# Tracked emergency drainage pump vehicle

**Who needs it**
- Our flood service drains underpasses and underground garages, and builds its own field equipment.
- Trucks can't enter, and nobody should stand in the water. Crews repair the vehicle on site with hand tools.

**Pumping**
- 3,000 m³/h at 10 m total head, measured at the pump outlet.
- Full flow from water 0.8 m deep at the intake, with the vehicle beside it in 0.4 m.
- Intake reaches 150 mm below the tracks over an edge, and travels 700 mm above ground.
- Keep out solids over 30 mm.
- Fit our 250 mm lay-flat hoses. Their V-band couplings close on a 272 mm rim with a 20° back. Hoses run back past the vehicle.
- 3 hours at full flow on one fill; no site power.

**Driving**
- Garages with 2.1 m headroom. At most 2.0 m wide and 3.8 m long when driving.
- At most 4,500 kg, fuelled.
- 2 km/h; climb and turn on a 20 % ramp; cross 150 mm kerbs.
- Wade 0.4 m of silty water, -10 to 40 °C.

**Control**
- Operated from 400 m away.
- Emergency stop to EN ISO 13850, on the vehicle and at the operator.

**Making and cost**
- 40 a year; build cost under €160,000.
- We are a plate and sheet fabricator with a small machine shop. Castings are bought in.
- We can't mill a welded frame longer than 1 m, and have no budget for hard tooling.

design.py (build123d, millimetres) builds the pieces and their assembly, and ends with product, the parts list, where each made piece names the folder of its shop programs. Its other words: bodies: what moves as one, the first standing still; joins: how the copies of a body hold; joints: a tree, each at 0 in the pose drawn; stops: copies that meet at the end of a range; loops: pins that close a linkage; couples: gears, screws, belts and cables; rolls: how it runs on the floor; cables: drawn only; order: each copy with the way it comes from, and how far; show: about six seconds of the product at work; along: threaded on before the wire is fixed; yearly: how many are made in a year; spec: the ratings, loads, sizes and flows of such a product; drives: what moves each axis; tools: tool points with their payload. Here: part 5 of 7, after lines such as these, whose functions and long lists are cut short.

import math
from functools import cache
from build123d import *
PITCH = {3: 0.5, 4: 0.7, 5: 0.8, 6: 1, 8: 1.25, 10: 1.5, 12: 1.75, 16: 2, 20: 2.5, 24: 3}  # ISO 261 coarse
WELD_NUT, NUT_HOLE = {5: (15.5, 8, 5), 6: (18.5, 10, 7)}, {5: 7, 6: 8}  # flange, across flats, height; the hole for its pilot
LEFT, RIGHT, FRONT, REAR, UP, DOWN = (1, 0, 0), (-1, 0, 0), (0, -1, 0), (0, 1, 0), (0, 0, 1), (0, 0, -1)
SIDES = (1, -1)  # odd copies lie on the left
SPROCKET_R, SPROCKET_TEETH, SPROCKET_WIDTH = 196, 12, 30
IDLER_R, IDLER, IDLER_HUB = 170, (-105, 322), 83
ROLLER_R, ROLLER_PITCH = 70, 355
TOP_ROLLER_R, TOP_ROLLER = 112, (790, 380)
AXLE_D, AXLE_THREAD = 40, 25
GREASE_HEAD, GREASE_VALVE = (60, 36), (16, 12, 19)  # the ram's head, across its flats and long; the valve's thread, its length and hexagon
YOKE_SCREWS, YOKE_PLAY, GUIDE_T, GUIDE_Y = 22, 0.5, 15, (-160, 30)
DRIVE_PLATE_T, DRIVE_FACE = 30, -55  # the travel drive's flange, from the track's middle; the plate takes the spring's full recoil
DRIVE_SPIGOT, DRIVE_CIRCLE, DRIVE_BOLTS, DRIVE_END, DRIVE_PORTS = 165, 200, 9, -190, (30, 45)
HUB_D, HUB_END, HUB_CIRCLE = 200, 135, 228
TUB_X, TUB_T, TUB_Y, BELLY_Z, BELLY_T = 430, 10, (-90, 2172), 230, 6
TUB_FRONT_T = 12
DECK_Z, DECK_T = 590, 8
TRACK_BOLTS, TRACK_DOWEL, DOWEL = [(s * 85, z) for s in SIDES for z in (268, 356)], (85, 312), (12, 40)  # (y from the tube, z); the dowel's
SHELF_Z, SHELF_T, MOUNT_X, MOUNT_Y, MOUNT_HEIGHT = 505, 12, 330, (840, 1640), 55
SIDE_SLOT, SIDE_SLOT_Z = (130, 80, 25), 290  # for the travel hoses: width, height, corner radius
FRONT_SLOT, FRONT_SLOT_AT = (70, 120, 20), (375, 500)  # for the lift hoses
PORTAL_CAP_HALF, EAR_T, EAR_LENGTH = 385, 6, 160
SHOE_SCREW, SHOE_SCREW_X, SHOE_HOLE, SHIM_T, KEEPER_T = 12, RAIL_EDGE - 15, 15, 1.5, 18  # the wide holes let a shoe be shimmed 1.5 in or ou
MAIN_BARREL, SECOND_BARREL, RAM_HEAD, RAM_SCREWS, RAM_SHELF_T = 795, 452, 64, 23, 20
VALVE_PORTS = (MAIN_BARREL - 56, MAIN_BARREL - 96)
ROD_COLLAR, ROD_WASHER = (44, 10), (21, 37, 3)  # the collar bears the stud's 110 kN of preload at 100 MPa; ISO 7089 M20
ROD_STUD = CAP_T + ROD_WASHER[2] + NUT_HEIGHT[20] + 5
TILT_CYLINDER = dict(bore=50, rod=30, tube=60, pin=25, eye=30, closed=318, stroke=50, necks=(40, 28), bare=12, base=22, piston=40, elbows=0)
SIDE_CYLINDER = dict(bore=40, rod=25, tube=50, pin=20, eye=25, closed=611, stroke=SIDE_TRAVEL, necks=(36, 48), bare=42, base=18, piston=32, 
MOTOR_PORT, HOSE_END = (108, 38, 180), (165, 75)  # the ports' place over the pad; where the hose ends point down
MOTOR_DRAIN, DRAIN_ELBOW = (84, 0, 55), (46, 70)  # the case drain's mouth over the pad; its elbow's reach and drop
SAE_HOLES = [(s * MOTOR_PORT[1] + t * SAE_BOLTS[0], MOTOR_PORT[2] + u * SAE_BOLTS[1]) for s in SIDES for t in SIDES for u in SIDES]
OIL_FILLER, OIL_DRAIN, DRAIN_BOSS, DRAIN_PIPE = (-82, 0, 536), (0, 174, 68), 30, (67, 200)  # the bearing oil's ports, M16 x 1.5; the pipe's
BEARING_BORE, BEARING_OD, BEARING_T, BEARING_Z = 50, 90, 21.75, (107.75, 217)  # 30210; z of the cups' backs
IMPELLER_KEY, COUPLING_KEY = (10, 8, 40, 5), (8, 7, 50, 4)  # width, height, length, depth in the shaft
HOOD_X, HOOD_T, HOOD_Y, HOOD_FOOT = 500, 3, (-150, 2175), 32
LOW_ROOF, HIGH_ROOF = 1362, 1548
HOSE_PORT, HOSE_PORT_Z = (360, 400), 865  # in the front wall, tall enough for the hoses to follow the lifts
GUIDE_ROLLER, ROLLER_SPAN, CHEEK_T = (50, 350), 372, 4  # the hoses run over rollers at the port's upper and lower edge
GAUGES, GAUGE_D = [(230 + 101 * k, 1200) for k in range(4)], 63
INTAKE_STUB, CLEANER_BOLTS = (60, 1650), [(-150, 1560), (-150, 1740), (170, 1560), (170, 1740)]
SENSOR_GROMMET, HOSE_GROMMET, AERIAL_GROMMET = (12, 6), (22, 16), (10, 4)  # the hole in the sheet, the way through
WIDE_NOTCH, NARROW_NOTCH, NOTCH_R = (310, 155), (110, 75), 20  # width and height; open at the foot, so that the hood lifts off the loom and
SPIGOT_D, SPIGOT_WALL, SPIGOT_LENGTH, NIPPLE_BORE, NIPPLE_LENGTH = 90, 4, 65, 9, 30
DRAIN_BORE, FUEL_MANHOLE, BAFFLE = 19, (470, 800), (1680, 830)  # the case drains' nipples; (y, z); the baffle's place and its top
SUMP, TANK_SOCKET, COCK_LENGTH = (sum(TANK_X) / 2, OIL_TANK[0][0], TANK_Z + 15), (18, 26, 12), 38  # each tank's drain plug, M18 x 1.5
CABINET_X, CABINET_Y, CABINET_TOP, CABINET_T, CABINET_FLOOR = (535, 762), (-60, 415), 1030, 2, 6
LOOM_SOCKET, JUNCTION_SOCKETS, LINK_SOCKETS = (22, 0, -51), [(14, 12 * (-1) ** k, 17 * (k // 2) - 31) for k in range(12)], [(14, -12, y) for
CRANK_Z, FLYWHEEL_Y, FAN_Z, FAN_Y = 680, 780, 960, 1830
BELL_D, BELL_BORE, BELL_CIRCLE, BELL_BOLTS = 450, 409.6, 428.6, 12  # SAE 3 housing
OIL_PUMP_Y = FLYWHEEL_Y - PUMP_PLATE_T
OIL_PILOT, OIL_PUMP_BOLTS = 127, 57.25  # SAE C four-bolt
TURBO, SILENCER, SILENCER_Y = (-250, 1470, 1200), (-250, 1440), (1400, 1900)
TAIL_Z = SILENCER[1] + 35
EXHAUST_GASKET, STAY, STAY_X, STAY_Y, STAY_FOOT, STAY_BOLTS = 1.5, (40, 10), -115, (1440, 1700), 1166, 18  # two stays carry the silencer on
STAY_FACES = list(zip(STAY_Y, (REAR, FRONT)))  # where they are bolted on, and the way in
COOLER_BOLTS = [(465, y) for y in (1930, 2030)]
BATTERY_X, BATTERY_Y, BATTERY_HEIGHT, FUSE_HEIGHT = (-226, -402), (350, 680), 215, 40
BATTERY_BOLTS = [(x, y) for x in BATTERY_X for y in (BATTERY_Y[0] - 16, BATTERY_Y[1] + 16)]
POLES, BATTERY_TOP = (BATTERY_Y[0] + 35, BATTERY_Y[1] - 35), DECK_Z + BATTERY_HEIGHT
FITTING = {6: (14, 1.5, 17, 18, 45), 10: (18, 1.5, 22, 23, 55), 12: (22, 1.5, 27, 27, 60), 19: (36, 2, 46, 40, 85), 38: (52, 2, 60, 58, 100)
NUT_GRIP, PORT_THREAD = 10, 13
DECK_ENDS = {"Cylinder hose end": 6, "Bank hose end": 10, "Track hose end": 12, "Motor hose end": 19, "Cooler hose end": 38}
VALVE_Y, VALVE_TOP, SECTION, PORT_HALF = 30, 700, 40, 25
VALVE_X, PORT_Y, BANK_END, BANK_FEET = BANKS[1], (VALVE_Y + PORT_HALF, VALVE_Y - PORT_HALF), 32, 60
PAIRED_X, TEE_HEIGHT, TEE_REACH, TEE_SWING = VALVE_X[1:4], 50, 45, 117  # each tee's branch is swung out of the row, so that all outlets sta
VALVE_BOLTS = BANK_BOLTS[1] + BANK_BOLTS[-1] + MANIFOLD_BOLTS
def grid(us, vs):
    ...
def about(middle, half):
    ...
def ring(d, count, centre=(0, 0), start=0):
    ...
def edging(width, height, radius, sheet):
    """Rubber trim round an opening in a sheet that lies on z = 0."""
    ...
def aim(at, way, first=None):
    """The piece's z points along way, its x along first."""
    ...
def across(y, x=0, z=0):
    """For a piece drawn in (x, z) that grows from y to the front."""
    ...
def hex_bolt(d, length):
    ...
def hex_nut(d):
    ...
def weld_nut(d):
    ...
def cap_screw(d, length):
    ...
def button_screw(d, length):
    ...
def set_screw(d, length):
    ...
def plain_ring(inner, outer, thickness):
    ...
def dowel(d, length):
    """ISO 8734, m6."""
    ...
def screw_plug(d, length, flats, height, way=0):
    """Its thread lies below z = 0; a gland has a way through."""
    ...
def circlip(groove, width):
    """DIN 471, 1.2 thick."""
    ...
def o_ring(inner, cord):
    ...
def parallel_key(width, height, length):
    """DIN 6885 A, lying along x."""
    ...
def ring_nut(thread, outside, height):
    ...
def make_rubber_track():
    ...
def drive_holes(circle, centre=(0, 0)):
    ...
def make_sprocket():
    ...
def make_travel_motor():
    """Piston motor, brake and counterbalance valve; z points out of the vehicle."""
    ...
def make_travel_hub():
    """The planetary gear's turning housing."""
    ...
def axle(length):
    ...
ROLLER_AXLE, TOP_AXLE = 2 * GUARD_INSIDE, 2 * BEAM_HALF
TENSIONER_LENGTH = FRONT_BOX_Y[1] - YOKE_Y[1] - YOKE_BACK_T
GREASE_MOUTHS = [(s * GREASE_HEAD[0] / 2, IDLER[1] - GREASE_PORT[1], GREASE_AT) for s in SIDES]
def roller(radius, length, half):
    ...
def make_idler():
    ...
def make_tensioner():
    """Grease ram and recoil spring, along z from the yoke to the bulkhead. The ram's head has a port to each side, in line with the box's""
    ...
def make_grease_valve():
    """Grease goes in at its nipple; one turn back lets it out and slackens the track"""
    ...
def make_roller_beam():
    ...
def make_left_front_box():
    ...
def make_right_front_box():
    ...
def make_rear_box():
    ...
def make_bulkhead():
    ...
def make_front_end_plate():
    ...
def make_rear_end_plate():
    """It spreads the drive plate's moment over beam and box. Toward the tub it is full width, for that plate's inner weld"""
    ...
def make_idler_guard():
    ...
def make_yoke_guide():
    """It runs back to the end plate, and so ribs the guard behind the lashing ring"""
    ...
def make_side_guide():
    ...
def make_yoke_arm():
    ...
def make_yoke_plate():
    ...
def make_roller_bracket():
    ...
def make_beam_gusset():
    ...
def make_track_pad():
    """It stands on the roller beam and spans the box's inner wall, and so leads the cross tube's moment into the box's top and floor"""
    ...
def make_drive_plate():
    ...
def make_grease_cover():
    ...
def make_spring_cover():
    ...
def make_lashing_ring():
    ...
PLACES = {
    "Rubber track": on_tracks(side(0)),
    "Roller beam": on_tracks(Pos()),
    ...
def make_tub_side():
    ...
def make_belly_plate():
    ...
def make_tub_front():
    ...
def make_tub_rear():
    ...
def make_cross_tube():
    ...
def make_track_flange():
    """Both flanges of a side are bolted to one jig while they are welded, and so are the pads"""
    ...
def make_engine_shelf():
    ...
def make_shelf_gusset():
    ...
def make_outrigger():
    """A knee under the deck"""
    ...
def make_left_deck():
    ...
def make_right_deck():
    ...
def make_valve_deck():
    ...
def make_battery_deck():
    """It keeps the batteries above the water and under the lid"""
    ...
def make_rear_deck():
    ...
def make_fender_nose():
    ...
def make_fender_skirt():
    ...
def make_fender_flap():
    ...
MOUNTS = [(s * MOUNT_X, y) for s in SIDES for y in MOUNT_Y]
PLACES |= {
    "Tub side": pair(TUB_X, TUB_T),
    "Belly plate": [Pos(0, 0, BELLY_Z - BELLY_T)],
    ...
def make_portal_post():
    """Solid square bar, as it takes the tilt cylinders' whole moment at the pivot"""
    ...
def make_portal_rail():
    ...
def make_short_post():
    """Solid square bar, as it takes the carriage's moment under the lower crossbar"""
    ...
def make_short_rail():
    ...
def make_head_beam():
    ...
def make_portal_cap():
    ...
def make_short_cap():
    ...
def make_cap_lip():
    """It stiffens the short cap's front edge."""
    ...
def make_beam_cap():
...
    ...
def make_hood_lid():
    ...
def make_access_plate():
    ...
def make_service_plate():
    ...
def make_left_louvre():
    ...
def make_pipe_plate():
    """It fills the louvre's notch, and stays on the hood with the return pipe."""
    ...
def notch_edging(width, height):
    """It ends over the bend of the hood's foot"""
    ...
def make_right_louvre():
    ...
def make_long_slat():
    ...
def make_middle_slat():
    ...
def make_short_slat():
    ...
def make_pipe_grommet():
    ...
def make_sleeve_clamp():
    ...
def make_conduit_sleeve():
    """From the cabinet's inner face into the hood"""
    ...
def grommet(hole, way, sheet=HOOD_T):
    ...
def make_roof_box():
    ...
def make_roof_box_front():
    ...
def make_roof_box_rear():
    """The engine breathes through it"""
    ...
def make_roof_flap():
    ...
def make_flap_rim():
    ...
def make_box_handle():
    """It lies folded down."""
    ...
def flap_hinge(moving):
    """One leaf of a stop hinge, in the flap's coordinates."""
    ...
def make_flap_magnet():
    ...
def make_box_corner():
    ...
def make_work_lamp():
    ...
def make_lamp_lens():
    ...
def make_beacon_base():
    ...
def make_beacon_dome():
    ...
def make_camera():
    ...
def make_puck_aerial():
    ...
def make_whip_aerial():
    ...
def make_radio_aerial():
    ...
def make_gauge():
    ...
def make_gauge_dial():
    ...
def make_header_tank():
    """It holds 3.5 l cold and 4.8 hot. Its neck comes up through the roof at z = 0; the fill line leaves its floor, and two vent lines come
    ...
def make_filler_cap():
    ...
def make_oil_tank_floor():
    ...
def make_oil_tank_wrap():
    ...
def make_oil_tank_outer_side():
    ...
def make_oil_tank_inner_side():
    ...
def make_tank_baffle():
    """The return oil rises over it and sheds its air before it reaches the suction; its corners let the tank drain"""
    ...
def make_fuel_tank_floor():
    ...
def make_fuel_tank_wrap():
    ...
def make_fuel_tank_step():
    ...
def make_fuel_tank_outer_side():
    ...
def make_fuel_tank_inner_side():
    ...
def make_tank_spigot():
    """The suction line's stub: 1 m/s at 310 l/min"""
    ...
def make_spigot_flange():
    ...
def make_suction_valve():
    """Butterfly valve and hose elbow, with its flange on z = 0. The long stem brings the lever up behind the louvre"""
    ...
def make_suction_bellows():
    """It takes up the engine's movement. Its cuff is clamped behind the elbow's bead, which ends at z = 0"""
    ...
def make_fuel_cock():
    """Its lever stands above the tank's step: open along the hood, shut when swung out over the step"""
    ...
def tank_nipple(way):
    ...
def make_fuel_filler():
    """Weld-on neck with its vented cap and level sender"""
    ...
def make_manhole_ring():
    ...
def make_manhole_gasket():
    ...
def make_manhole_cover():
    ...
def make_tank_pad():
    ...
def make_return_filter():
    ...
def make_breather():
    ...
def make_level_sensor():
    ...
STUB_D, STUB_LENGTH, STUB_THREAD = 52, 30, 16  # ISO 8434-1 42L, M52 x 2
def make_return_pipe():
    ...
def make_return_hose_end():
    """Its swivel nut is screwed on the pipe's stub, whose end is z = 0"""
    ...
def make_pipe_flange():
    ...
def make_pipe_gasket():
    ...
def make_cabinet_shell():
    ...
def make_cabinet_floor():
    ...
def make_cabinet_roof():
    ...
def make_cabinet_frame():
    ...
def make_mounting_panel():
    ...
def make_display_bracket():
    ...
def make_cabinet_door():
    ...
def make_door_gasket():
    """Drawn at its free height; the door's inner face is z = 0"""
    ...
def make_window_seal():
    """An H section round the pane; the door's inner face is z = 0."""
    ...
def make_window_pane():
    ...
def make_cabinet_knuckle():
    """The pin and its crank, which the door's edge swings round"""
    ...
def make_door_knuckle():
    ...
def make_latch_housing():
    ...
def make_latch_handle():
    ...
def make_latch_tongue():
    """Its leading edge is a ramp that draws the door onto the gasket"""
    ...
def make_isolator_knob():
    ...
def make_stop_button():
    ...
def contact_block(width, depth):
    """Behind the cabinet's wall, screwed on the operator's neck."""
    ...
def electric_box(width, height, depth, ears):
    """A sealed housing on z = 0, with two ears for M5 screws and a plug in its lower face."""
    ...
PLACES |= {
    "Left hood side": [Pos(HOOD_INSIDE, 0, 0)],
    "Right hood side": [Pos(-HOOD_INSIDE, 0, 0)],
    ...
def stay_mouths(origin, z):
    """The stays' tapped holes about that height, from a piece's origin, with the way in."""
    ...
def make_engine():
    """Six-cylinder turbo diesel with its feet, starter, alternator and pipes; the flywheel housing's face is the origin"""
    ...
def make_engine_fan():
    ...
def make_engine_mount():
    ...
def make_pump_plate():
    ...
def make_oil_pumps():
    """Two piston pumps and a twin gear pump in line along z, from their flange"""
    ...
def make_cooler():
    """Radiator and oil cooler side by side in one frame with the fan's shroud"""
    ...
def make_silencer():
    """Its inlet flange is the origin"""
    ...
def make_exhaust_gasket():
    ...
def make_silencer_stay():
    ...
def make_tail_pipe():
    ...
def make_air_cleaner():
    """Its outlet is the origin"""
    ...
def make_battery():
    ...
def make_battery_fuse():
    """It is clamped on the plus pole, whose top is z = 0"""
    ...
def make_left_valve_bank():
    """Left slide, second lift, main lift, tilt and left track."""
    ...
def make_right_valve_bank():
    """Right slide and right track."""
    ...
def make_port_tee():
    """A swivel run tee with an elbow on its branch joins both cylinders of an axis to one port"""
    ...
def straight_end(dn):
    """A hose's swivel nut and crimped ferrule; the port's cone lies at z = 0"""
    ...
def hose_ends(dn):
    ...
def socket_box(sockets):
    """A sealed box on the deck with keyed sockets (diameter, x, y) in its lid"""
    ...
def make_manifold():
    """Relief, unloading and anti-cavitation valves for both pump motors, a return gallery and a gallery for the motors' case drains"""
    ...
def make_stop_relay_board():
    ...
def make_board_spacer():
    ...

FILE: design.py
PLACES |= {
    "Engine": [Pos(0, FLYWHEEL_Y, CRANK_Z)],
    "Engine fan": [across(FAN_Y, z=FAN_Z)],
    "Engine mount": [Pos(x, y, SHELF_Z) for x, y in MOUNTS],
    "Lower mount bolt": [aim((x, y, SHELF_Z - SHELF_T), DOWN) for x, y in MOUNTS],
    "Upper mount bolt": [Pos(x, y, SHELF_Z + MOUNT_HEIGHT + 20) for x, y in MOUNTS],
    "Pump plate": [across(FLYWHEEL_Y, z=CRANK_Z)],
    "Pump plate bolt": [across(OIL_PUMP_Y, x, z) for x, z in ring(BELL_CIRCLE, BELL_BOLTS, (0, CRANK_Z), 15)],
    "Oil pumps": [across(OIL_PUMP_Y, z=CRANK_Z)],
    "Oil pump bolt": [across(OIL_PUMP_Y - 20, x, z) for x, z in grid(about(0, OIL_PUMP_BOLTS), about(CRANK_Z, OIL_PUMP_BOLTS))],
    "Cooler": [Pos()],
    "Cooler bolt": [Pos(s * x, y, DECK_Z + 10) for s in SIDES for x, y in COOLER_BOLTS],
    "Silencer": [Pos(*TURBO)],
    "Exhaust gasket": [Pos(*TURBO)],
    "Silencer stay": [across(STAY_Y[0]), across(STAY_Y[1] + STAY[1])],
    "Stay bolt": [aim((STAY_X, y - STAY[1] * way[1], level), (0, -way[1], 0)) for y, way in STAY_FACES for z in (STAY_FOOT, SILENCER[1]) for level in about(z, STAY_BOLTS)],
    "Silencer bolt": [Pos(TURBO[0] + s * 48, TURBO[1], TURBO[2] + 12) for s in SIDES],
    "Tail pipe": [aim((SILENCER[0], SILENCER_Y[1] + 60, TAIL_Z), REAR)],
    "Air cleaner": [Pos(*INTAKE_STUB, HIGH_ROOF)],
    "Air cleaner bolt": [aim((x, y, HIGH_ROOF - HOOD_T), DOWN) for x, y in CLEANER_BOLTS],
    "Battery": [Pos(x, 0, DECK_Z) for x in BATTERY_X],
    "Battery bolt": [Pos(x, y, DECK_Z + 10) for x, y in BATTERY_BOLTS],
    "Battery fuse": [Pos(BATTERY_X[0], POLES[1], BATTERY_TOP)],
    **{name: [Pos(0, 0, DECK_Z)] for name in ("Left valve bank", "Right valve bank", "Manifold")},
    "Port tee": [Pos(x, y, VALVE_TOP) * Rot(0, 0, s * TEE_SWING) for x in PAIRED_X for s, y in zip(SIDES, PORT_Y)],
    **{name: hose_ends(dn) for name, dn in DECK_ENDS.items()},
    "Valve bolt": [Pos(x, y, DECK_Z + 10) for x, y in VALVE_BOLTS],
}


def copies(name, piece):
    return [place * piece for place in PLACES[name]]


if __name__ == "__main__":
    shoe = make_guide_shoe()
    assembly = Compound(children=[
        *copies("Rubber track", make_rubber_track()),  # Rubber track
        *copies("Roller beam", make_roller_beam()),  # Roller beam
        *copies("Left front box", make_left_front_box()),  # Left front box
        *copies("Right front box", make_right_front_box()),  # Right front box
        *copies("Rear box", make_rear_box()),  # Rear box
        *copies("Bulkhead", make_bulkhead()),  # Bulkhead
        *copies("Front end plate", make_front_end_plate()),  # Front end plate
        *copies("Rear end plate", make_rear_end_plate()),  # Rear end plate
        *copies("Idler guard", make_idler_guard()),  # Idler guard
        *copies("Yoke guide", make_yoke_guide()),  # Yoke guide
        *copies("Side guide", make_side_guide()),  # Side guide
        *copies("Roller bracket", make_roller_bracket()),  # Roller bracket
        *copies("Beam gusset", make_beam_gusset()),  # Beam gusset
        *copies("Drive plate", make_drive_plate()),  # Drive plate
        *copies("Track pad", make_track_pad()),  # Track pad
        *copies("Track dowel", dowel(*DOWEL)),  # Track dowel
        *copies("Grease cover", make_grease_cover()),  # Grease cover
        *copies("Spring cover", make_spring_cover()),  # Spring cover
        *copies("Yoke arm", make_yoke_arm()),  # Yoke arm
        *copies("Yoke plate", make_yoke_plate()),  # Yoke plate
        *copies("Lashing ring", make_lashing_ring()),  # Lashing ring
        *copies("Grease cover screw", button_screw(6, 10)),  # Grease cover screw
        *copies("Yoke bolt", hex_bolt(12, 35)),  # Yoke bolt
        *copies("Tensioner", make_tensioner()),  # Tensioner
        *copies("Tensioner bolt", hex_bolt(16, 30)),  # Tensioner bolt
        *copies("Grease valve", make_grease_valve()),  # Grease valve
        *copies("Grease plug", screw_plug(*GREASE_VALVE, 6)),  # Grease plug
        *copies("Idler", make_idler()),  # Idler
        *copies("Idler axle", axle(IDLER_HUB)),  # Idler axle
        *copies("Bottom roller", roller(ROLLER_R, ROLLER_AXLE, 85)),  # Bottom roller
        *copies("Bottom roller axle", axle(ROLLER_AXLE)),  # Bottom roller axle
        *copies("Top roller", roller(TOP_ROLLER_R, TOP_AXLE, 85)),  # Top roller
        *copies("Top roller axle", axle(TOP_AXLE)),  # Top roller axle
        *copies("Idler bolt", hex_bolt(16, 40)),  # Idler bolt
        *copies("Roller bolt", hex_bolt(16, 30)),  # Roller bolt
        *copies("Travel motor", make_travel_motor()),  # Travel motor
        *copies("Travel hub", make_travel_hub()),  # Travel hub
        *copies("Travel motor bolt", hex_bolt(12, 45)),  # Travel motor bolt
        *copies("Sprocket", make_sprocket()),  # Sprocket
        *copies("Sprocket screw", cap_screw(12, 45)),  # Sprocket screw
        *copies("Tub side", make_tub_side()),  # Tub side
        *copies("Belly plate", make_belly_plate()),  # Belly plate
        *copies("Tub front", make_tub_front()),  # Tub front
        *copies("Tub rear", make_tub_rear()),  # Tub rear
        *copies("Cross tube", make_cross_tube()),  # Cross tube
        *copies("Track flange", make_track_flange()),  # Track flange
        *copies("Track bolt", hex_bolt(16, 40)),  # Track bolt
        *copies("Engine shelf", make_engine_shelf()),  # Engine shelf
        *copies("Shelf gusset", make_shelf_gusset()),  # Shelf gusset
        *copies("Outrigger", make_outrigger()),  # Outrigger
        *copies("Left deck", make_left_deck()),  # Left deck
        *copies("Right deck", make_right_deck()),  # Right deck
        *copies("Valve deck", make_valve_deck()),  # Valve deck
        *copies("Battery deck", make_battery_deck()),  # Battery deck
        *copies("Rear deck", make_rear_deck()),  # Rear deck
        *copies("Fender nose", make_fender_nose()),  # Fender nose
        *copies("Fender skirt", make_fender_skirt()),  # Fender skirt
        *copies("Fender flap", make_fender_flap()),  # Fender flap
        *copies("Side edging", edging(*SIDE_SLOT, TUB_T)),  # Side edging
        *copies("Front edging", edging(*FRONT_SLOT, TUB_FRONT_T)),  # Front edging
        *copies("Portal post", make_portal_post()),  # Portal post
        *copies("Portal rail", make_portal_rail()),  # Portal rail
        *copies("Head beam", make_head_beam()),  # Head beam
        *copies("Beam cap", make_beam_cap()),  # Beam cap
        *copies("Portal cap", make_portal_cap()),  # Portal cap
        *copies("Tie bar", make_tie_bar()),  # Tie bar
        *copies("Pivot lug", make_pivot_lug()),  # Pivot lug
        *copies("Portal ear", make_portal_ear()),  # Portal ear
        *copies("Tilt lug", make_tilt_lug()),  # Tilt lug
        *copies("Pivot bush", make_pivot_bush()),  # Pivot bush
        *copies("Tilt pin", make_tilt_pin()),  # Tilt pin
        *copies("Side pin", make_side_pin()),  # Side pin
        *copies("Tilt circlip", circlip(23.9, 3)),  # Tilt circlip
        *copies("Side circlip", circlip(19, 2.6)),  # Side circlip
        *copies("Tilt barrel", eye_barrel(TILT_CYLINDER)),  # Tilt barrel
        *copies("Tilt rod", eye_rod(TILT_CYLINDER)),  # Tilt rod
        *copies("Short post", make_short_post()),  # Short post
        *copies("Short rail", make_short_rail()),  # Short rail

        *copies("Short cap", make_short_cap()),  # Short cap
        *copies("Cap lip", make_cap_lip()),  # Cap lip
        *copies("Mast foot", make_mast_foot()),  # Mast foot
        *copies("Ram guard", make_ram_guard()),  # Ram guard
        *copies("Mast apron", make_mast_apron()),  # Mast apron
        *copies("Crossbar", make_crossbar()),  # Crossbar
        *copies("Shoe pad", make_shoe_pad()),  # Shoe pad
        *copies("Carriage plate", make_carriage_plate()),  # Carriage plate
        *copies("Carriage rib", make_carriage_rib()),  # Carriage rib
        *copies("Ram shelf", make_ram_shelf()),  # Ram shelf
        *copies("Main shoe", shoe),  # Main shoe
        *copies("Second shoe", shoe),  # Second shoe
        *copies("Shoe keeper", make_shoe_keeper()),  # Shoe keeper
        *copies("Shoe shim", make_shoe_shim()),  # Shoe shim
        *copies("Shoe stop", make_shoe_stop()),  # Shoe stop
        *copies("Stop shim", make_stop_shim()),  # Stop shim
        *copies("Grease nipple", make_grease_nipple()),  # Grease nipple
        *copies("Hose clamp", make_hose_clamp()),  # Hose clamp
        *copies("Main shoe screw", hex_bolt(SHOE_SCREW, 60)),  # Main shoe screw
        *copies("Second shoe screw", hex_bolt(SHOE_SCREW, 60)),  # Second shoe screw
        *copies("Main rod", make_main_rod()),  # Main rod
        *copies("Main barrel", make_main_barrel()),  # Main barrel
        *copies("Load valve", make_load_valve()),  # Load valve
        *copies("Main barrel bolt", hex_bolt(20, 45)),  # Main barrel bolt
        *copies("Main rod washer", plain_ring(*ROD_WASHER)),  # Main rod washer
        *copies("Main rod nut", hex_nut(20)),  # Main rod nut
        *copies("Second rod", make_second_rod()),  # Second rod
        *copies("Second barrel", make_second_barrel()),  # Second barrel
        *copies("Second barrel screw", cap_screw(8, 35)),  # Second barrel screw
        *copies("Second rod washer", plain_ring(*ROD_WASHER)),  # Second rod washer
        *copies("Second rod nut", hex_nut(20)),  # Second rod nut
        *copies("Slide channel", make_slide_channel()),  # Slide channel
        *copies("Channel lip", make_channel_lip()),  # Channel lip
        *copies("Anchor shelf", make_anchor_shelf()),  # Anchor shelf
        *copies("Anchor lug", make_anchor_lug()),  # Anchor lug
        *copies("Slider", make_slider()),  # Slider
        *copies("Slide arm", make_slide_arm()),  # Slide arm
        *copies("Rod lug", make_rod_lug()),  # Rod lug
        *copies("Upper strut", make_upper_strut()),  # Upper strut
        *copies("Lower strut", make_lower_strut()),  # Lower strut
        *copies("Cradle back", make_cradle_back()),  # Cradle back
        *copies("Cradle side", make_cradle_side()),  # Cradle side
        *copies("Pump rest", make_pump_rest()),  # Pump rest
        *copies("Cradle shim", make_cradle_shim()),  # Cradle shim
        *copies("Liner shim", make_liner_shim()),  # Liner shim
        *copies("Channel liner", make_channel_liner()),  # Channel liner
        *copies("Liner screw", button_screw(6, 30)),  # Liner screw
        *copies("Side barrel", eye_barrel(SIDE_CYLINDER)),  # Side barrel
        *copies("Side rod", eye_rod(SIDE_CYLINDER)),  # Side rod
        *copies("Intake", make_intake()),  # Intake
        *copies("Bowl", make_bowl()),  # Bowl
        *copies("Elbow", make_elbow()),  # Elbow
        *copies("Impeller", make_impeller()),  # Impeller
        *copies("Strainer ring", make_strainer_ring()),  # Strainer ring
        *copies("Strainer floor", make_strainer_floor()),  # Strainer floor
        *copies("Cartridge", make_cartridge()),  # Cartridge
        *copies("Seal plate", make_seal_plate()),  # Seal plate
        *copies("Column", make_column()),  # Column
        *copies("Impeller washer", make_impeller_washer()),  # Impeller washer
        *copies("Pump shaft", make_pump_shaft()),  # Pump shaft
        *copies("Coupling", make_coupling()),  # Coupling
        *copies("Coupling screw", set_screw(6, 8)),  # Coupling screw
        *copies("Intake screw", cap_screw(8, 25)),  # Intake screw
        *copies("Elbow screw", cap_screw(8, 25)),  # Elbow screw
        *copies("Cartridge screw", cap_screw(8, 50)),  # Cartridge screw
        *copies("Impeller bolt", hex_bolt(12, 30)),  # Impeller bolt
        *copies("Motor screw", cap_screw(12, 35)),  # Motor screw
        *copies("Cradle bolt", hex_bolt(12, 30)),  # Cradle bolt
        *copies("Cradle washer", plain_ring(13, 24, 2.5)),  # Cradle washer
        *copies("Intake O-ring", o_ring(278, 2.5)),  # Intake O-ring
        *copies("Elbow O-ring", o_ring(316, 2.5)),  # Elbow O-ring
        *copies("Seal plate O-ring", o_ring(86, 2.5)),  # Seal plate O-ring
        *copies("Column O-ring", o_ring(96, 2.5)),  # Column O-ring
        *copies("Bearing cup", make_bearing_cup()),  # Bearing cup
        *copies("Bearing cone", make_bearing_cone()),  # Bearing cone
        *copies("Bearing nut", ring_nut(BEARING_BORE, 70, 11)),  # Bearing nut
        *copies("Seal seat", make_seal_seat()),  # Seal seat
        *copies("Seal head", make_seal_head()),  # Seal head
        *copies("Impeller key", parallel_key(*IMPELLER_KEY[:3])),  # Impeller key
        *copies("Coupling key", parallel_key(*COUPLING_KEY[:3])),  # Coupling key
        *copies("Pump motor", make_pump_motor()),  # Pump motor
        *copies("Motor shaft", make_motor_shaft()),  # Motor shaft
        *copies("Hose end", make_hose_end()),  # Hose end
        *copies("Drain elbow", make_drain_elbow()),  # Drain elbow
        *copies("Flange half", make_flange_half()),  # Flange half
        *copies("Flange screw", cap_screw(10, 35)),  # Flange screw
        *copies("Oil filler plug", screw_plug(16, 12, 22, 14)),  # Oil filler plug
        *copies("Oil drain pipe", make_oil_drain_pipe()),  # Oil drain pipe
        *copies("Oil drain gland", screw_plug(16, 12, 22, 15, 10)),  # Oil drain gland
        *copies("Oil drain cap", make_oil_drain_cap()),  # Oil drain cap
        *copies("Vent valve", make_vent_valve()),  # Vent valve
        *copies("Left hood side", make_left_hood_side()),  # Left hood side
        *copies("Right hood side", make_right_hood_side()),  # Right hood side
        *copies("Hood front", make_hood_front()),  # Hood front
        *copies("Hood top", make_hood_top()),  # Hood top
        *copies("Hood rear", make_hood_rear()),  # Hood rear
        *copies("Cooler duct", make_cooler_duct()),  # Cooler duct
        *copies("Cooler seal", make_cooler_seal()),  # Cooler seal
        *copies("Roller cheek", make_roller_cheek()),  # Roller cheek
        *copies("Hose roller", make_hose_roller()),  # Hose roller
        *copies("Hose roller axle", make_hose_roller_axle()),  # Hose roller axle
        *copies("Hose roller bolt", hex_bolt(8, 16)),  # Hose roller bolt
        *copies("Hood lid", make_hood_lid()),  # Hood lid
        *copies("Roof box", make_roof_box()),  # Roof box
        *copies("Roof box front", make_roof_box_front()),  # Roof box front
        *copies("Roof box rear", make_roof_box_rear()),  # Roof box rear
        *copies("Access plate", make_access_plate()),  # Access plate
        *copies("Service plate", make_service_plate()),  # Service plate
        *copies("Left louvre", make_left_louvre()),  # Left louvre
        *copies("Pipe plate", make_pipe_plate()),  # Pipe plate
        *copies("Right louvre", make_right_louvre()),  # Right louvre
        *copies("Long slat", make_long_slat()),  # Long slat
        *copies("Middle slat", make_middle_slat()),  # Middle slat
        *copies("Short slat", make_short_slat()),  # Short slat
        *copies("Roof flap", make_roof_flap()),  # Roof flap
        *copies("Box corner", make_box_corner()),  # Box corner
        *copies("Flap rim", make_flap_rim()),  # Flap rim
        *copies("Box handle", make_box_handle()),  # Box handle
        *copies("Hood bolt", hex_bolt(8, 12)),  # Hood bolt
        *copies("Lid screw", button_screw(6, 12)),  # Lid screw
        *copies("Left cover screw", button_screw(6, 12)),  # Left cover screw
        *copies("Right cover screw", button_screw(6, 12)),  # Right cover screw
        *copies("Roof box screw", hex_bolt(6, 12)),  # Roof box screw
        *copies("Flap screw", button_screw(5, 10)),  # Flap screw
        *copies("Left side nut", weld_nut(6)),  # Left side nut
        *copies("Right side nut", weld_nut(6)),  # Right side nut
        *copies("Top nut", weld_nut(6)),  # Top nut
        *copies("Front nut", weld_nut(6)),  # Front nut
        *copies("Flap nut", weld_nut(5)),  # Flap nut
        *copies("Pipe grommet", make_pipe_grommet()),  # Pipe grommet
        *copies("Sleeve clamp", make_sleeve_clamp()),  # Sleeve clamp
        *copies("Flap hinge fixed leaf", flap_hinge(0)),  # Flap hinge fixed leaf
        *copies("Flap hinge moving leaf", flap_hinge(1)),  # Flap hinge moving leaf
        *copies("Flap magnet", make_flap_magnet()),  # Flap magnet
        *copies("Work lamp", make_work_lamp()),  # Work lamp
        *copies("Lamp lens", make_lamp_lens()),  # Lamp lens
        *copies("Beacon base", make_beacon_base()),  # Beacon base
        *copies("Beacon dome", make_beacon_dome()),  # Beacon dome
        *copies("Camera", make_camera()),  # Camera
        *copies("Puck aerial", make_puck_aerial()),  # Puck aerial
        *copies("Whip aerial", make_whip_aerial()),  # Whip aerial
        *copies("Lid nut", hex_nut(8)),  # Lid nut
        *copies("Roof nut", hex_nut(8)),  # Roof nut
        *copies("Radio aerial", make_radio_aerial()),  # Radio aerial
        *copies("Gauge", make_gauge()),  # Gauge
        *copies("Gauge dial", make_gauge_dial()),  # Gauge dial
        *copies("Gauge nut", ring_nut(GAUGE_D, 78, 10)),  # Gauge nut
        *copies("Header tank", make_header_tank()),  # Header tank
        *copies("Header screw", button_screw(6, 16)),  # Header screw
        *copies("Filler cap", make_filler_cap()),  # Filler cap
        *copies("Oil tank floor", make_oil_tank_floor()),  # Oil tank floor
        *copies("Oil tank wrap", make_oil_tank_wrap()),  # Oil tank wrap
        *copies("Oil tank outer side", make_oil_tank_outer_side()),  # Oil tank outer side
        *copies("Oil tank inner side", make_oil_tank_inner_side()),  # Oil tank inner side
        *copies("Tank baffle", make_tank_baffle()),  # Tank baffle
        *copies("Fuel tank floor", make_fuel_tank_floor()),  # Fuel tank floor
        *copies("Fuel tank wrap", make_fuel_tank_wrap()),  # Fuel tank wrap
        *copies("Fuel tank step", make_fuel_tank_step()),  # Fuel tank step
        *copies("Fuel tank outer side", make_fuel_tank_outer_side()),  # Fuel tank outer side
        *copies("Fuel tank inner side", make_fuel_tank_inner_side()),  # Fuel tank inner side
        *copies("Tank spigot", make_tank_spigot()),  # Tank spigot
        *copies("Manhole ring", make_manhole_ring()),  # Manhole ring
        *copies("Manhole cover", make_manhole_cover()),  # Manhole cover
        *copies("Tank pad", make_tank_pad()),  # Tank pad
        *copies("Manhole gasket", make_manhole_gasket()),  # Manhole gasket
        *copies("Pipe gasket", make_pipe_gasket()),  # Pipe gasket
        *copies("Return pipe", make_return_pipe()),  # Return pipe
        *copies("Pipe flange", make_pipe_flange()),  # Pipe flange
        *copies("Pipe stub", plain_ring(36, STUB_D, STUB_LENGTH)),  # Pipe stub
        *copies("Return hose end", make_return_hose_end()),  # Return hose end
        *copies("Spigot flange", make_spigot_flange()),  # Spigot flange
        *copies("Suction valve", make_suction_valve()),  # Suction valve
        *copies("Suction screw", cap_screw(16, 40)),  # Suction screw
        *copies("Suction bellows", make_suction_bellows()),  # Suction bellows
        *copies("Tank nipple", tank_nipple(NIPPLE_BORE)),  # Tank nipple
        *copies("Drain nipple", tank_nipple(DRAIN_BORE)),  # Drain nipple
        *copies("Tank socket", plain_ring(*TANK_SOCKET)),  # Tank socket
        *copies("Tank plug", screw_plug(TANK_SOCKET[0], 12, 22, 8)),  # Tank plug
        *copies("Fuel cock", make_fuel_cock()),  # Fuel cock
        *copies("Fuel filler", make_fuel_filler()),  # Fuel filler
        *copies("Tank bolt", hex_bolt(8, 16)),  # Tank bolt
        *copies("Manhole screw", cap_screw(8, 20)),  # Manhole screw
        *copies("Filter screw", cap_screw(8, 20)),  # Filter screw
        *copies("Pipe screw", cap_screw(8, 25)),  # Pipe screw
        *copies("Return filter", make_return_filter()),  # Return filter
        *copies("Breather", make_breather()),  # Breather
        *copies("Level sensor", make_level_sensor()),  # Level sensor
        *copies("Cabinet shell", make_cabinet_shell()),  # Cabinet shell
        *copies("Cabinet roof", make_cabinet_roof()),  # Cabinet roof
        *copies("Cabinet frame", make_cabinet_frame()),  # Cabinet frame
        *copies("Cabinet door", make_cabinet_door()),  # Cabinet door
        *copies("Cabinet floor", make_cabinet_floor()),  # Cabinet floor
        *copies("Mounting panel", make_mounting_panel()),  # Mounting panel
        *copies("Display bracket", make_display_bracket()),  # Display bracket
        *copies("Cabinet bolt", hex_bolt(8, 16)),  # Cabinet bolt
        *copies("Window seal", make_window_seal()),  # Window seal
        *copies("Window pane", make_window_pane()),  # Window pane
        *copies("Door gasket", make_door_gasket()),  # Door gasket
        *copies("Cabinet knuckle", make_cabinet_knuckle()),  # Cabinet knuckle
        *copies("Door knuckle", make_door_knuckle()),  # Door knuckle
        *copies("Latch housing", make_latch_housing()),  # Latch housing
        *copies("Latch handle", make_latch_handle()),  # Latch handle
        *copies("Latch tongue", make_latch_tongue()),  # Latch tongue
        *copies("Latch nut", ring_nut(22, 31, 5)),  # Latch nut
        *copies("Isolator knob", make_isolator_knob()),  # Isolator knob
        *copies("Isolator", contact_block(66, 60)),  # Isolator
        *copies("Stop button", make_stop_button()),  # Stop button
        *copies("Stop contacts", contact_block(34, 47)),  # Stop contacts
        *copies("Controller", electric_box(150, 110, 42, (85, 0))),  # Controller
        *copies("Fuse box", electric_box(60, 104, 40, (0, 62))),  # Fuse box
        *copies("Radio receiver", electric_box(64, 104, 44, (0, 62))),  # Radio receiver
        *copies("Display", electric_box(170, 120, 28, (95, 0))),  # Display
        *copies("Junction box", socket_box([LOOM_SOCKET, *JUNCTION_SOCKETS])),  # Junction box
        *copies("Video link", socket_box(LINK_SOCKETS)),  # Video link
        *copies("Earth bolt", hex_bolt(8, 12)),  # Earth bolt
        *copies("Sensor grommet", grommet(*SENSOR_GROMMET)),  # Sensor grommet
        *copies("Hose grommet", grommet(*HOSE_GROMMET)),  # Hose grommet
        *copies("Aerial grommet", grommet(*AERIAL_GROMMET, CABINET_T)),  # Aerial grommet
        *copies("Conduit sleeve", make_conduit_sleeve()),  # Conduit sleeve
        *copies("Port edging", edging(*HOSE_PORT, 0, HOOD_T)),  # Port edging
        *copies("Narrow edging", notch_edging(*NARROW_NOTCH)),  # Narrow edging
        *copies("Wide edging", notch_edging(*WIDE_NOTCH)),  # Wide edging
        *copies("Junction screw", button_screw(5, 10)),  # Junction screw
        *copies("Panel screw", button_screw(5, 12)),  # Panel screw
        *copies("Panel nut", weld_nut(5)),  # Panel nut
        *copies("Display nut", weld_nut(5)),  # Display nut
        *copies("Stop relay board", make_stop_relay_board()),  # Stop relay board
        *copies("Board spacer", make_board_spacer()),  # Board spacer
        *copies("Board screw", cap_screw(3, 16)),  # Board screw
        *copies("Engine", make_engine()),  # Engine
        *copies("Engine fan", make_engine_fan()),  # Engine fan
        *copies("Engine mount", make_engine_mount()),  # Engine mount
        *copies("Lower mount bolt", hex_bolt(16, 30)),  # Lower mount bolt
        *copies("Upper mount bolt", hex_bolt(16, 40)),  # Upper mount bolt
        *copies("Pump plate", make_pump_plate()),  # Pump plate
        *copies("Pump plate bolt", hex_bolt(10, 35)),  # Pump plate bolt
        *copies("Oil pumps", make_oil_pumps()),  # Oil pumps
        *copies("Oil pump bolt", cap_screw(12, 35)),  # Oil pump bolt
        *copies("Cooler", make_cooler()),  # Cooler
        *copies("Cooler bolt", hex_bolt(8, 20)),  # Cooler bolt
        *copies("Silencer", make_silencer()),  # Silencer
        *copies("Silencer bolt", hex_bolt(10, 25)),  # Silencer bolt
        *copies("Exhaust gasket", make_exhaust_gasket()),  # Exhaust gasket
        *copies("Silencer stay", make_silencer_stay()),  # Silencer stay
        *copies("Stay bolt", hex_bolt(10, 25)),  # Stay bolt
        *copies("Tail pipe", make_tail_pipe()),  # Tail pipe
        *copies("Air cleaner", make_air_cleaner()),  # Air cleaner
        *copies("Air cleaner bolt", hex_bolt(8, 16)),  # Air cleaner bolt
        *copies("Battery", make_battery()),  # Battery
        *copies("Battery bolt", hex_bolt(8, 20)),  # Battery bolt
        *copies("Battery fuse", make_battery_fuse()),  # Battery fuse
        *copies("Left valve bank", make_left_valve_bank()),  # Left valve bank
        *copies("Right valve bank", make_right_valve_bank()),  # Right valve bank
        *copies("Port tee", make_port_tee()),  # Port tee
        *copies("Manifold", make_manifold()),  # Manifold
        *copies("Cylinder hose end", straight_end(6)),  # Cylinder hose end
        *copies("Bank hose end", straight_end(10)),  # Bank hose end
        *copies("Track hose end", straight_end(12)),  # Track hose end
        *copies("Motor hose end", straight_end(19)),  # Motor hose end
        *copies("Cooler hose end", straight_end(38)),  # Cooler hose end
        *copies("Valve bolt", hex_bolt(8, 20)),  # Valve bolt
    ])

# ---------------------------------------------------------------- the product
S235, S355, STAINLESS = "mild steel S235", "structural steel S355", "stainless steel 304"
YELLOW, ORANGE, GREY, DARK, BLACK = "#eda11c paint", "#e8761f paint", "#8a8f99 paint", "#55575c paint", "#1b1c1e paint"
RUBBER, BLACK_STEEL = "black rubber", "blackened steel"


def made(name, material, finish):
    return {"folder": name.lower().replace(" ", "_"), "material": material, "finish": finish}


def bought(name, finish, grams, material="steel", **more):
    return {"bought": name, "finish": finish, "material": material, "grams": grams, **more}


def threads(d, mouths, way, length, pitch=None, male=False):
    return [{"male": male, "d": d, "pitch": pitch or PITCH[d], "from": list(at), "to": [a + length * w for a, w in zip(at, way)]} for at in mouths]


def bought_weld_nut(d):
    return bought(f"flanged weld nut with pilot, M{d}", "steel", {5: 4, 6: 6}[d], S235, threads=threads(d, [(0, 0, -1)], UP, WELD_NUT[d][2] + 1))


def axle_threads(length):
    return [*threads(16, [(0, 0, -length / 2)], UP, AXLE_THREAD), *threads(16, [(0, 0, length / 2)], DOWN, AXLE_THREAD)]


def stay_threads(origin, z):
    return [thread for at, way in stay_mouths(origin, z) for thread in threads(10, [at], way, 18)]


def port_threads(ports, z=VALVE_TOP - DECK_Z):
    return [stud for dn, x, y in ports for stud in threads(FITTING[dn][0], [(x, y, z)], DOWN, PORT_THREAD, FITTING[dn][1], True)]


def nut_thread(dn):
    return threads(FITTING[dn][0], [(0, 0, 0)], DOWN, NUT_GRIP, FITTING[dn][1])


def bought_hose_end(dn, grams):
    return bought(f"hydraulic hose end DN{dn}, straight, swivel nut M{FITTING[dn][0]} x {FITTING[dn][1]}", "zinc steel", grams, threads=nut_thread(dn))


STUD, NECK, SOCKET = threads(8, [(0, 0, 0)], DOWN, 14, male=True), threads(22, [(0, 0, -1)], DOWN, 15, 1.5, True), threads(22, [(0, 0, -2)], DOWN, 16, 1.5)
PIECES = {
    # track units
    "Rubber track": bought("endless rubber track 300 x 109 x 46, with steel cords and cores", RUBBER, 150000, "rubber", flexible=True),
    "Roller beam": made("Roller beam", S235, GREY),
    "Left front box": made("Left front box", S235, GREY),
    "Right front box": made("Right front box", S235, GREY),
    "Rear box": made("Rear box", S235, GREY),
    "Bulkhead": made("Bulkhead", S355, GREY),
    "Front end plate": made("Front end plate", S355, GREY),
    "Rear end plate": made("Rear end plate", S355, GREY),
    "Idler guard": made("Idler guard", S355, GREY),
    "Yoke guide": made("Yoke guide", S355, GREY),
    "Side guide": made("Side guide", S355, GREY),
    "Roller bracket": made("Roller bracket", S355, GREY),
    "Beam gusset": made("Beam gusset", S355, GREY),
    "Drive plate": made("Drive plate", S355, GREY),
    "Track pad": made("Track pad", S355, GREY),
    "Track dowel": bought("hardened dowel pin ISO 8734, 12 m6 x 40", "steel", 35),
    "Grease cover": made("Grease cover", S355, GREY),
    "Spring cover": made("Spring cover", S355, GREY),
    "Yoke arm": made("Yoke arm", S355, GREY),
    "Yoke plate": made("Yoke plate", S355, GREY),
    "Lashing ring": bought("weld-on lashing ring, 2 t", "zinc steel", 280, "mild steel S235"),
    "Grease cover screw": {"bought": "ISO7380 M6x10", "finish": BLACK_STEEL},
    "Yoke bolt": {"bought": "ISO4017 M12x35"},
    "Tensioner": bought("track tensioner, grease ram with preset recoil spring 122 x 26, preloaded to 38 kN", BLACK, 23000, threads=[*threads(12, [(s * YOKE_SCREWS, 0, 0) for s in SIDES], UP, 20), *threads(16, [(0, 0, TENSIONER_LENGTH)], DOWN, AXLE_THREAD),
                        *[port for s, mouth in zip(SIDES, GREASE_MOUTHS) for port in threads(GREASE_VALVE[0], [mouth], (-s, 0, 0), GREASE_VALVE[1] + 2, 1.5)]]),
    "Grease valve": bought("track adjuster fill and release valve M16 x 1.5 with grease nipple", "zinc steel", 60, threads=threads(GREASE_VALVE[0], [(0, 0, 0)], DOWN, GREASE_VALVE[1], 1.5, True)),
    "Grease plug": bought("screw plug M16 x 1.5 with seal", "zinc steel", 33, threads=threads(GREASE_VALVE[0], [(0, 0, 0)], DOWN, GREASE_VALVE[1], 1.5, True)),
    "Tensioner bolt": {"bought": "ISO4017 M16x30"},
    "Idler": bought("track idler 340, sealed, with axle", BLACK, 19000),
    "Idler axle": bought("track idler 340, sealed, with axle", BLACK, 1000, threads=axle_threads(IDLER_HUB)),
    "Bottom roller": bought("track roller 140 x 170, sealed, with axle", BLACK, 9500),
    "Bottom roller axle": bought("track roller 140 x 170, sealed, with axle", BLACK, 2400, threads=axle_threads(ROLLER_AXLE)),
    "Top roller": bought("track carrier roller 224 x 170, sealed, with axle", BLACK, 14000),
    "Top roller axle": bought("track carrier roller 224 x 170, sealed, with axle", BLACK, 2600, threads=axle_threads(TOP_AXLE)),
    "Idler bolt": {"bought": "ISO4017 M16x40"},
    "Roller bolt": {"bought": "ISO4017 M16x30", "finish": BLACK_STEEL},
    "Travel motor": bought("hydraulic travel drive, piston motor 25 cm3 with spring brake and planetary gearbox 45:1, 250 bar, 3800 N m", BLACK, 26000, threads=threads(12, [(x, y, DRIVE_FACE) for x, y in drive_holes(DRIVE_CIRCLE)], UP, 18)),
    "Travel hub": bought("hydraulic travel drive, piston motor 25 cm3 with spring brake and planetary gearbox 45:1, 250 bar, 3800 N m", DARK, 30000, threads=threads(12, [(x, y, -SPROCKET_WIDTH / 2) for x, y in drive_holes(HUB_CIRCLE)], DOWN, 19)),
    "Travel motor bolt": {"bought": "ISO4017 M12x45"},
    "Sprocket": bought("track sprocket, 12 teeth, pitch 109, induction hardened", BLACK, 17000),
    "Sprocket screw": {"bought": "ISO4762 M12x45", "finish": BLACK_STEEL},
    # tub and fenders
    "Tub side": made("Tub side", S355, BLACK),
    "Belly plate": made("Belly plate", S355, BLACK),
    "Tub front": made("Tub front", S355, BLACK),
    "Tub rear": made("Tub rear", S355, BLACK),
    "Cross tube": made("Cross tube", S355, BLACK),
    "Track flange": made("Track flange", S355, BLACK),
    "Track bolt": {"bought": "ISO4017 M16x40"},
    "Engine shelf": made("Engine shelf", S355, BLACK),
    "Shelf gusset": made("Shelf gusset", S355, BLACK),
    "Outrigger": made("Outrigger", S355, BLACK),
    "Left deck": made("Left deck", S235, YELLOW),
    "Right deck": made("Right deck", S235, YELLOW),
    "Valve deck": made("Valve deck", S235, YELLOW),
    "Battery deck": made("Battery deck", S235, YELLOW),
    "Rear deck": made("Rear deck", S235, YELLOW),
    "Fender nose": made("Fender nose", S235, YELLOW),
    "Fender skirt": made("Fender skirt", S235, YELLOW),
    "Fender flap": made("Fender flap", S235, YELLOW),
    "Side edging": bought("EPDM edge trim, U section for 10 mm plate", RUBBER, 25, "rubber EPDM"),
    "Front edging": bought("EPDM edge trim, U section for 12 mm plate", RUBBER, 25, "rubber EPDM"),
    # mast
    "Portal post": made("Portal post", S355, YELLOW),
    "Portal rail": made("Portal rail", S355, YELLOW),
    "Head beam": made("Head beam", S355, YELLOW),
    "Beam cap": made("Beam cap", S355, YELLOW),
    "Portal cap": made("Portal cap", S355, YELLOW),
    "Tie bar": made("Tie bar", S355, YELLOW),
    "Pivot lug": made("Pivot lug", S355, YELLOW),
    "Portal ear": made("Portal ear", S235, YELLOW),
    "Tilt lug": made("Tilt lug", S355, BLACK),
    "Pivot bush": bought("self-lubricating bronze bush 25 x 32 x 30", "bronze", 75, "phosphor bronze"),
    "Tilt pin": made("Tilt pin", "steel C45", "zinc steel"),
    "Side pin": made("Side pin", "steel C45", "zinc steel"),
    "Tilt circlip": bought("shaft circlip DIN 471 25 x 1.2", BLACK_STEEL, 1.8, "spring steel", flexible=True),
    "Side circlip": bought("shaft circlip DIN 471 20 x 1.2", BLACK_STEEL, 1.3, "spring steel", flexible=True),
    "Tilt barrel": bought("hydraulic cylinder 50/30 x 50 with stop tube, long eyes for 25 mm pins and load-holding valve, 180 bar", BLACK, 3700),
    "Tilt rod": bought("hydraulic cylinder 50/30 x 50 with stop tube, long eyes for 25 mm pins and load-holding valve, 180 bar", "chrome", 2160),
    "Short post": made("Short post", S355, YELLOW),
    "Short rail": made("Short rail", S355, YELLOW),
    "Short cap": made("Short cap", S355, YELLOW),
    "Cap lip": made("Cap lip", S355, YELLOW),
    "Mast foot": made("Mast foot", S355, YELLOW),
    "Ram guard": made("Ram guard", S355, YELLOW),
    "Mast apron": made("Mast apron", S355, YELLOW),
    "Crossbar": made("Crossbar", S355, YELLOW),
    "Shoe pad": made("Shoe pad", S355, YELLOW),
    "Carriage plate": made("Carriage plate", S355, YELLOW),
    "Carriage rib": made("Carriage rib", S355, YELLOW),
    "Ram shelf": made("Ram shelf", S355, YELLOW),
    "Main shoe": made("Guide shoe", "phosphor bronze", "bronze"),
    "Second shoe": made("Guide shoe", "phosphor bronze", "bronze"),
    "Shoe keeper": made("Shoe keeper", "phosphor bronze", "bronze"),
    "Shoe shim": made("Shoe shim", STAINLESS, "stainless steel"),
    "Shoe stop": made("Shoe stop", S355, YELLOW),
    "Stop shim": made("Stop shim", STAINLESS, "stainless steel"),
    "Grease nipple": bought("grease nipple DIN 71412 A, M6, long thread", "zinc steel", 3, threads=threads(6, [(0, 0, 0)], DOWN, 8, male=True)),
    "Hose clamp": bought("twin hose clamp DIN 3015-3 for 13 mm, on a weld plate", "black plastic", 75, "mild steel S235"),
    "Main shoe screw": {"bought": "ISO4017 M12x60"},
    "Second shoe screw": {"bought": "ISO4017 M12x60"},
    "Main rod": bought("hydraulic cylinder 50/30 x 650, rod collar and stud M20, 180 bar", "chrome", 5200, threads=threads(20, [(0, 0, 10)], UP, ROD_STUD + EAR_T - 10, male=True)),
    "Main barrel": bought("hydraulic cylinder 50/30 x 650, rod collar and stud M20, 180 bar", BLACK, 7500, threads=[*threads(20, [(0, 0, 0)], UP, 30), *threads(18, [(50, 0, z) for z in VALVE_PORTS], RIGHT, 14, 1.5)]),
    "Load valve": bought("load-holding valve with two banjo bolts M18 x 1.5 and pilot pipes, 250 bar", "zinc steel", 1500, threads=threads(18, [(50, 0, z) for z in VALVE_PORTS], RIGHT, 12, 1.5, True)),
    "Main barrel bolt": {"bought": "ISO4017 M20x45"},
    "Main rod washer": {"bought": "ISO7089 M20", "finish": BLACK_STEEL},
    "Main rod nut": {"bought": "ISO4032 M20", "finish": BLACK_STEEL},
    "Second rod": bought("hydraulic cylinder 40/25 x 350, head flange, rod collar and stud M20, with load-holding valve, 180 bar", "chrome", 3000, threads=threads(20, [(0, 0, 6)], UP, ROD_STUD - 6, male=True)),
    "Second barrel": bought("hydraulic cylinder 40/25 x 350, head flange, rod collar and stud M20, with load-holding valve, 180 bar", BLACK, 3900, threads=threads(8, [(x, y, 0) for x, y in grid(about(0, RAM_SCREWS), about(0, RAM_SCREWS))], DOWN, 18)),
    "Second barrel screw": {"bought": "ISO4762 M8x35"},
    "Second rod washer": {"bought": "ISO7089 M20", "finish": BLACK_STEEL},
    "Second rod nut": {"bought": "ISO4032 M20", "finish": BLACK_STEEL},
    # cross slides
    "Slide channel": made("Slide channel", S355, YELLOW),
    "Channel lip": made("Channel lip", S355, YELLOW),

    "Anchor shelf": made("Anchor shelf", S355, YELLOW),
    "Anchor lug": made("Anchor lug", S355, YELLOW),
    "Slider": made("Slider", S355, YELLOW),
    "Slide arm": made("Slide arm", S355, YELLOW),
    "Rod lug": made("Rod lug", S355, YELLOW),
    "Upper strut": made("Upper strut", S355, YELLOW),
    "Lower strut": made("Lower strut", S355, YELLOW),
    "Cradle back": made("Cradle back", S355, YELLOW),
    "Cradle side": made("Cradle side", S355, YELLOW),
    "Pump rest": made("Pump rest", S355, YELLOW),
    "Cradle shim": made("Cradle shim", STAINLESS, "stainless steel"),
    "Liner shim": made("Liner shim", STAINLESS, "stainless steel"),
    "Channel liner": made("Channel liner", "acetal (POM)", "#e8e4d4 plastic"),
    "Liner screw": {"bought": "ISO7380 M6x30"},
    "Side barrel": bought("hydraulic cylinder 40/25 x 400 with long eyes for 20 mm pins, port elbows and check valves, 180 bar", BLACK, 3680),
    "Side rod": bought("hydraulic cylinder 40/25 x 400 with long eyes for 20 mm pins, port elbows and check valves, 180 bar", "chrome", 2420),
    # water pumps
    "Intake": made("Intake", STAINLESS, "stainless steel"),
    "Bowl": made("Bowl", STAINLESS, "stainless steel"),
    "Elbow": made("Elbow", STAINLESS, "stainless steel"),
    "Impeller": made("Impeller", STAINLESS, "stainless steel"),
    "Strainer ring": made("Strainer ring", STAINLESS, "stainless steel"),
    "Strainer floor": made("Strainer floor", STAINLESS, "stainless steel"),
    "Cartridge": made("Cartridge", STAINLESS, "stainless steel"),
    "Seal plate": made("Seal plate", STAINLESS, "stainless steel"),
    "Column": made("Column", STAINLESS, "stainless steel"),
    "Impeller washer": made("Impeller washer", STAINLESS, "stainless steel"),
    "Pump shaft": made("Pump shaft", "stainless steel 420", "stainless steel"),
    "Coupling": made("Coupling", "alloy steel 42CrMo4", "steel"),
    "Coupling screw": {"bought": "ISO4026 M6x8"},
    "Intake screw": {"bought": "ISO4762 M8x25", "finish": "stainless steel"},
    "Elbow screw": {"bought": "ISO4762 M8x25", "finish": "stainless steel"},
    "Cartridge screw": {"bought": "ISO4762 M8x50", "finish": "stainless steel"},
    "Impeller bolt": {"bought": "ISO4017 M12x30", "finish": "stainless steel"},
    "Motor screw": {"bought": "ISO4762 M12x35", "finish": BLACK_STEEL},
    "Cradle bolt": {"bought": "ISO4017 M12x30", "finish": "stainless steel"},
    "Cradle washer": {"bought": "ISO7089 M12", "finish": "stainless steel"},
    "Intake O-ring": {"bought": "ORING 278x2.5", "material": "rubber NBR"},
    "Elbow O-ring": {"bought": "ORING 316x2.5", "material": "rubber NBR"},
    "Seal plate O-ring": {"bought": "ORING 86x2.5", "material": "rubber NBR"},
    "Column O-ring": {"bought": "ORING 96x2.5", "material": "rubber NBR"},
    "Bearing cup": bought("taper roller bearing 30210, 50 x 90 x 21.75", "ground steel", 178, "bearing steel 100Cr6"),
    "Bearing cone": bought("taper roller bearing 30210, 50 x 90 x 21.75", "ground steel", 362, "bearing steel 100Cr6"),
    "Bearing nut": bought("self-locking bearing lock nut M50 x 1.5", "steel", 140, threads=threads(BEARING_BORE, [(0, 0, 0)], UP, 11, 1.5)),
    "Seal seat": bought("mechanical shaft seal 45, silicon carbide faces, NBR bellows and cup", "dark grey plastic", 60, "silicon carbide"),
    "Seal head": bought("mechanical shaft seal 45, silicon carbide faces, NBR bellows and cup", "stainless steel", 150, STAINLESS),
    "Impeller key": bought("parallel key DIN6885 A 10 x 8 x 40, stainless steel", "stainless steel", 24, STAINLESS),
    "Coupling key": bought("parallel key DIN6885 A 8 x 7 x 50, steel C45", "steel", 21, "steel C45"),
    "Pump motor": bought("hydraulic bent-axis piston motor 80 cm3, light series with 125 pilot, 300 bar, 315 bar peak, 380 N m", BLACK, 17500,
                         threads=threads(10, [(MOTOR_PORT[0], y, z) for y, z in SAE_HOLES], RIGHT, 18) + threads(18, [MOTOR_DRAIN], RIGHT, 14, 1.5)),
    "Motor shaft": bought("hydraulic bent-axis piston motor 80 cm3, light series with 125 pilot, 300 bar, 315 bar peak, 380 N m", "steel", 1100),
    "Hose end": bought("hydraulic hose end DN19, swept 90 degree elbow, ISO 6162-2 flange head with O-ring", "zinc steel", 600),
    "Drain elbow": bought("hydraulic hose end DN6, swept 90 degree elbow, on a swivel stud M18 x 1.5", "zinc steel", 160, threads=threads(18, [(0, 0, 0)], DOWN, 12, 1.5, True)),
    "Flange half": bought("split flange half ISO 6162-2 DN19", "zinc steel", 170),
    "Flange screw": {"bought": "ISO4762 M10x35"},
    "Oil filler plug": bought("oil filler plug M16 x 1.5 with 0.35 bar relief vent", "stainless steel", 50, STAINLESS, threads=threads(16, [(0, 0, 0)], DOWN, 12, 1.5, True)),
    "Oil drain pipe": bought("pipe nipple 10 x 2, both ends M10 x 1", "stainless steel", 60, STAINLESS, threads=threads(10, [(0, 0, 0), (0, 0, DRAIN_PIPE[1] - DRAIN_PIPE[0] - 11)], UP, 11, 1, True)),
    "Oil drain gland": bought("bored-through compression gland M16 x 1.5 for 10 mm pipe", "stainless steel", 50, STAINLESS, threads=threads(16, [(0, 0, 0)], DOWN, 12, 1.5, True)),
    "Oil drain cap": bought("sealing cap M10 x 1", "stainless steel", 12, STAINLESS, threads=threads(10, [(0, 0, 0)], DOWN, 9, 1)),
    "Vent valve": bought("automatic air vent with cock, M12", "nickel", 350, "brass", threads=threads(12, [(0, 0, 0)], DOWN, 12, male=True)),
    # hood
    "Left hood side": made("Left hood side", S235, YELLOW),
    "Right hood side": made("Right hood side", S235, YELLOW),
    "Hood front": made("Hood front", S235, YELLOW),
    "Hood top": made("Hood top", S235, YELLOW),
    "Hood rear": made("Hood rear", S235, YELLOW),
    "Cooler duct": made("Cooler duct", S235, YELLOW),
    "Cooler seal": bought("self-adhesive EPDM foam strip 30 x 14", RUBBER, 140, "foam"),
    "Roller cheek": made("Roller cheek", S235, YELLOW),
    "Hose roller": bought("guide roller 50 x 350, sealed, with axle", "black plastic", 700),
    "Hose roller axle": bought("guide roller 50 x 350, sealed, with axle", "zinc steel", 800, threads=[end for s in SIDES for end in threads(8, [(0, 0, s * ROLLER_SPAN / 2)], (0, 0, -s), 15)]),
    "Hose roller bolt": {"bought": "ISO4017 M8x16"},
    "Hood lid": made("Hood lid", S235, YELLOW),
    "Roof box": made("Roof box", S235, YELLOW),
    "Roof box front": made("Roof box front", S235, YELLOW),
    "Roof box rear": made("Roof box rear", S235, YELLOW),
    "Access plate": made("Access plate", "steel DC01", GREY),
    "Service plate": made("Service plate", "steel DC01", GREY),
    "Left louvre": made("Left louvre", "steel DC01", GREY),
    "Pipe plate": made("Pipe plate", "steel DC01", GREY),
    "Right louvre": made("Right louvre", "steel DC01", GREY),
    "Long slat": made("Long slat", "steel DC01", GREY),
    "Middle slat": made("Middle slat", "steel DC01", GREY),
    "Short slat": made("Short slat", "steel DC01", GREY),
    "Roof flap": made("Roof flap", S235, "#c9d0e0 paint"),
    "Box corner": made("Box corner", S235, "#c9d0e0 paint"),
    "Flap rim": made("Flap rim", S235, YELLOW),
    "Box handle": bought("weld-on folding handle 70", "zinc steel", 90, S235),
    "Hood bolt": {"bought": "ISO4017 M8x12"},
    "Lid screw": {"bought": "ISO7380 M6x12"},
    "Left cover screw": {"bought": "ISO7380 M6x12", "finish": BLACK_STEEL},
    "Right cover screw": {"bought": "ISO7380 M6x12", "finish": BLACK_STEEL},
    "Roof box screw": {"bought": "ISO4017 M6x12"},
    "Flap screw": {"bought": "ISO7380 M5x10", "finish": BLACK_STEEL},
    "Left side nut": bought_weld_nut(6),
    "Right side nut": bought_weld_nut(6),
    "Top nut": bought_weld_nut(6),
    "Front nut": bought_weld_nut(6),
    "Flap nut": bought_weld_nut(5),
    "Pipe grommet": bought("rubber grommet with sleeve for 50 mm pipe", RUBBER, 130, "rubber"),
    "Sleeve clamp": bought("worm-drive hose clip DIN 3017, 60 to 80", "stainless steel", 30, STAINLESS),
    "Flap hinge fixed leaf": bought("weld-on stop hinge 254 x 50, stops at 70 degrees", "zinc steel", 110, "mild steel S235"),
    "Flap hinge moving leaf": bought("weld-on stop hinge 254 x 50, stops at 70 degrees", "zinc steel", 120, "mild steel S235"),
    "Flap magnet": bought("self-adhesive catch with ferrite magnet, 60 N", "black plastic", 40, "ABS"),
    "Work lamp": bought("LED work lamp 24 V 18 W, IP67", "black plastic", 420, "aluminium A380", threads=STUD),
    "Lamp lens": bought("LED work lamp 24 V 18 W, IP67", "#cfc4b8 plastic", 30, "PC"),
    "Beacon base": bought("LED beacon 24 V 10 W, amber, IP67", "black plastic", 250, "ABS", threads=STUD),
    "Beacon dome": bought("LED beacon 24 V 10 W, amber, IP67", "#f5a623 plastic", 120, "PC"),
    "Camera": bought("driving camera 24 V 3 W, IP67", "black plastic", 300, "aluminium A380", threads=STUD),
    "Puck aerial": bought("GNSS and mobile data aerial, stud mount", "black plastic", 200, "ASA", threads=STUD),
    "Whip aerial": bought("video link whip aerial, stud mount", "white plastic", 110, "ASA", threads=STUD),
    "Lid nut": {"bought": "ISO4032 M8"},
    "Roof nut": {"bought": "ISO4032 M8"},
    "Radio aerial": bought("433 MHz aerial with magnet foot", "black plastic", 220),
    "Gauge": bought("panel pressure gauge 63, 0 to 400 bar, glycerine filled, with ring nut", "chrome", 180, STAINLESS, threads=threads(GAUGE_D, [(0, 0, -2)], DOWN, 20, 1.5, True)),
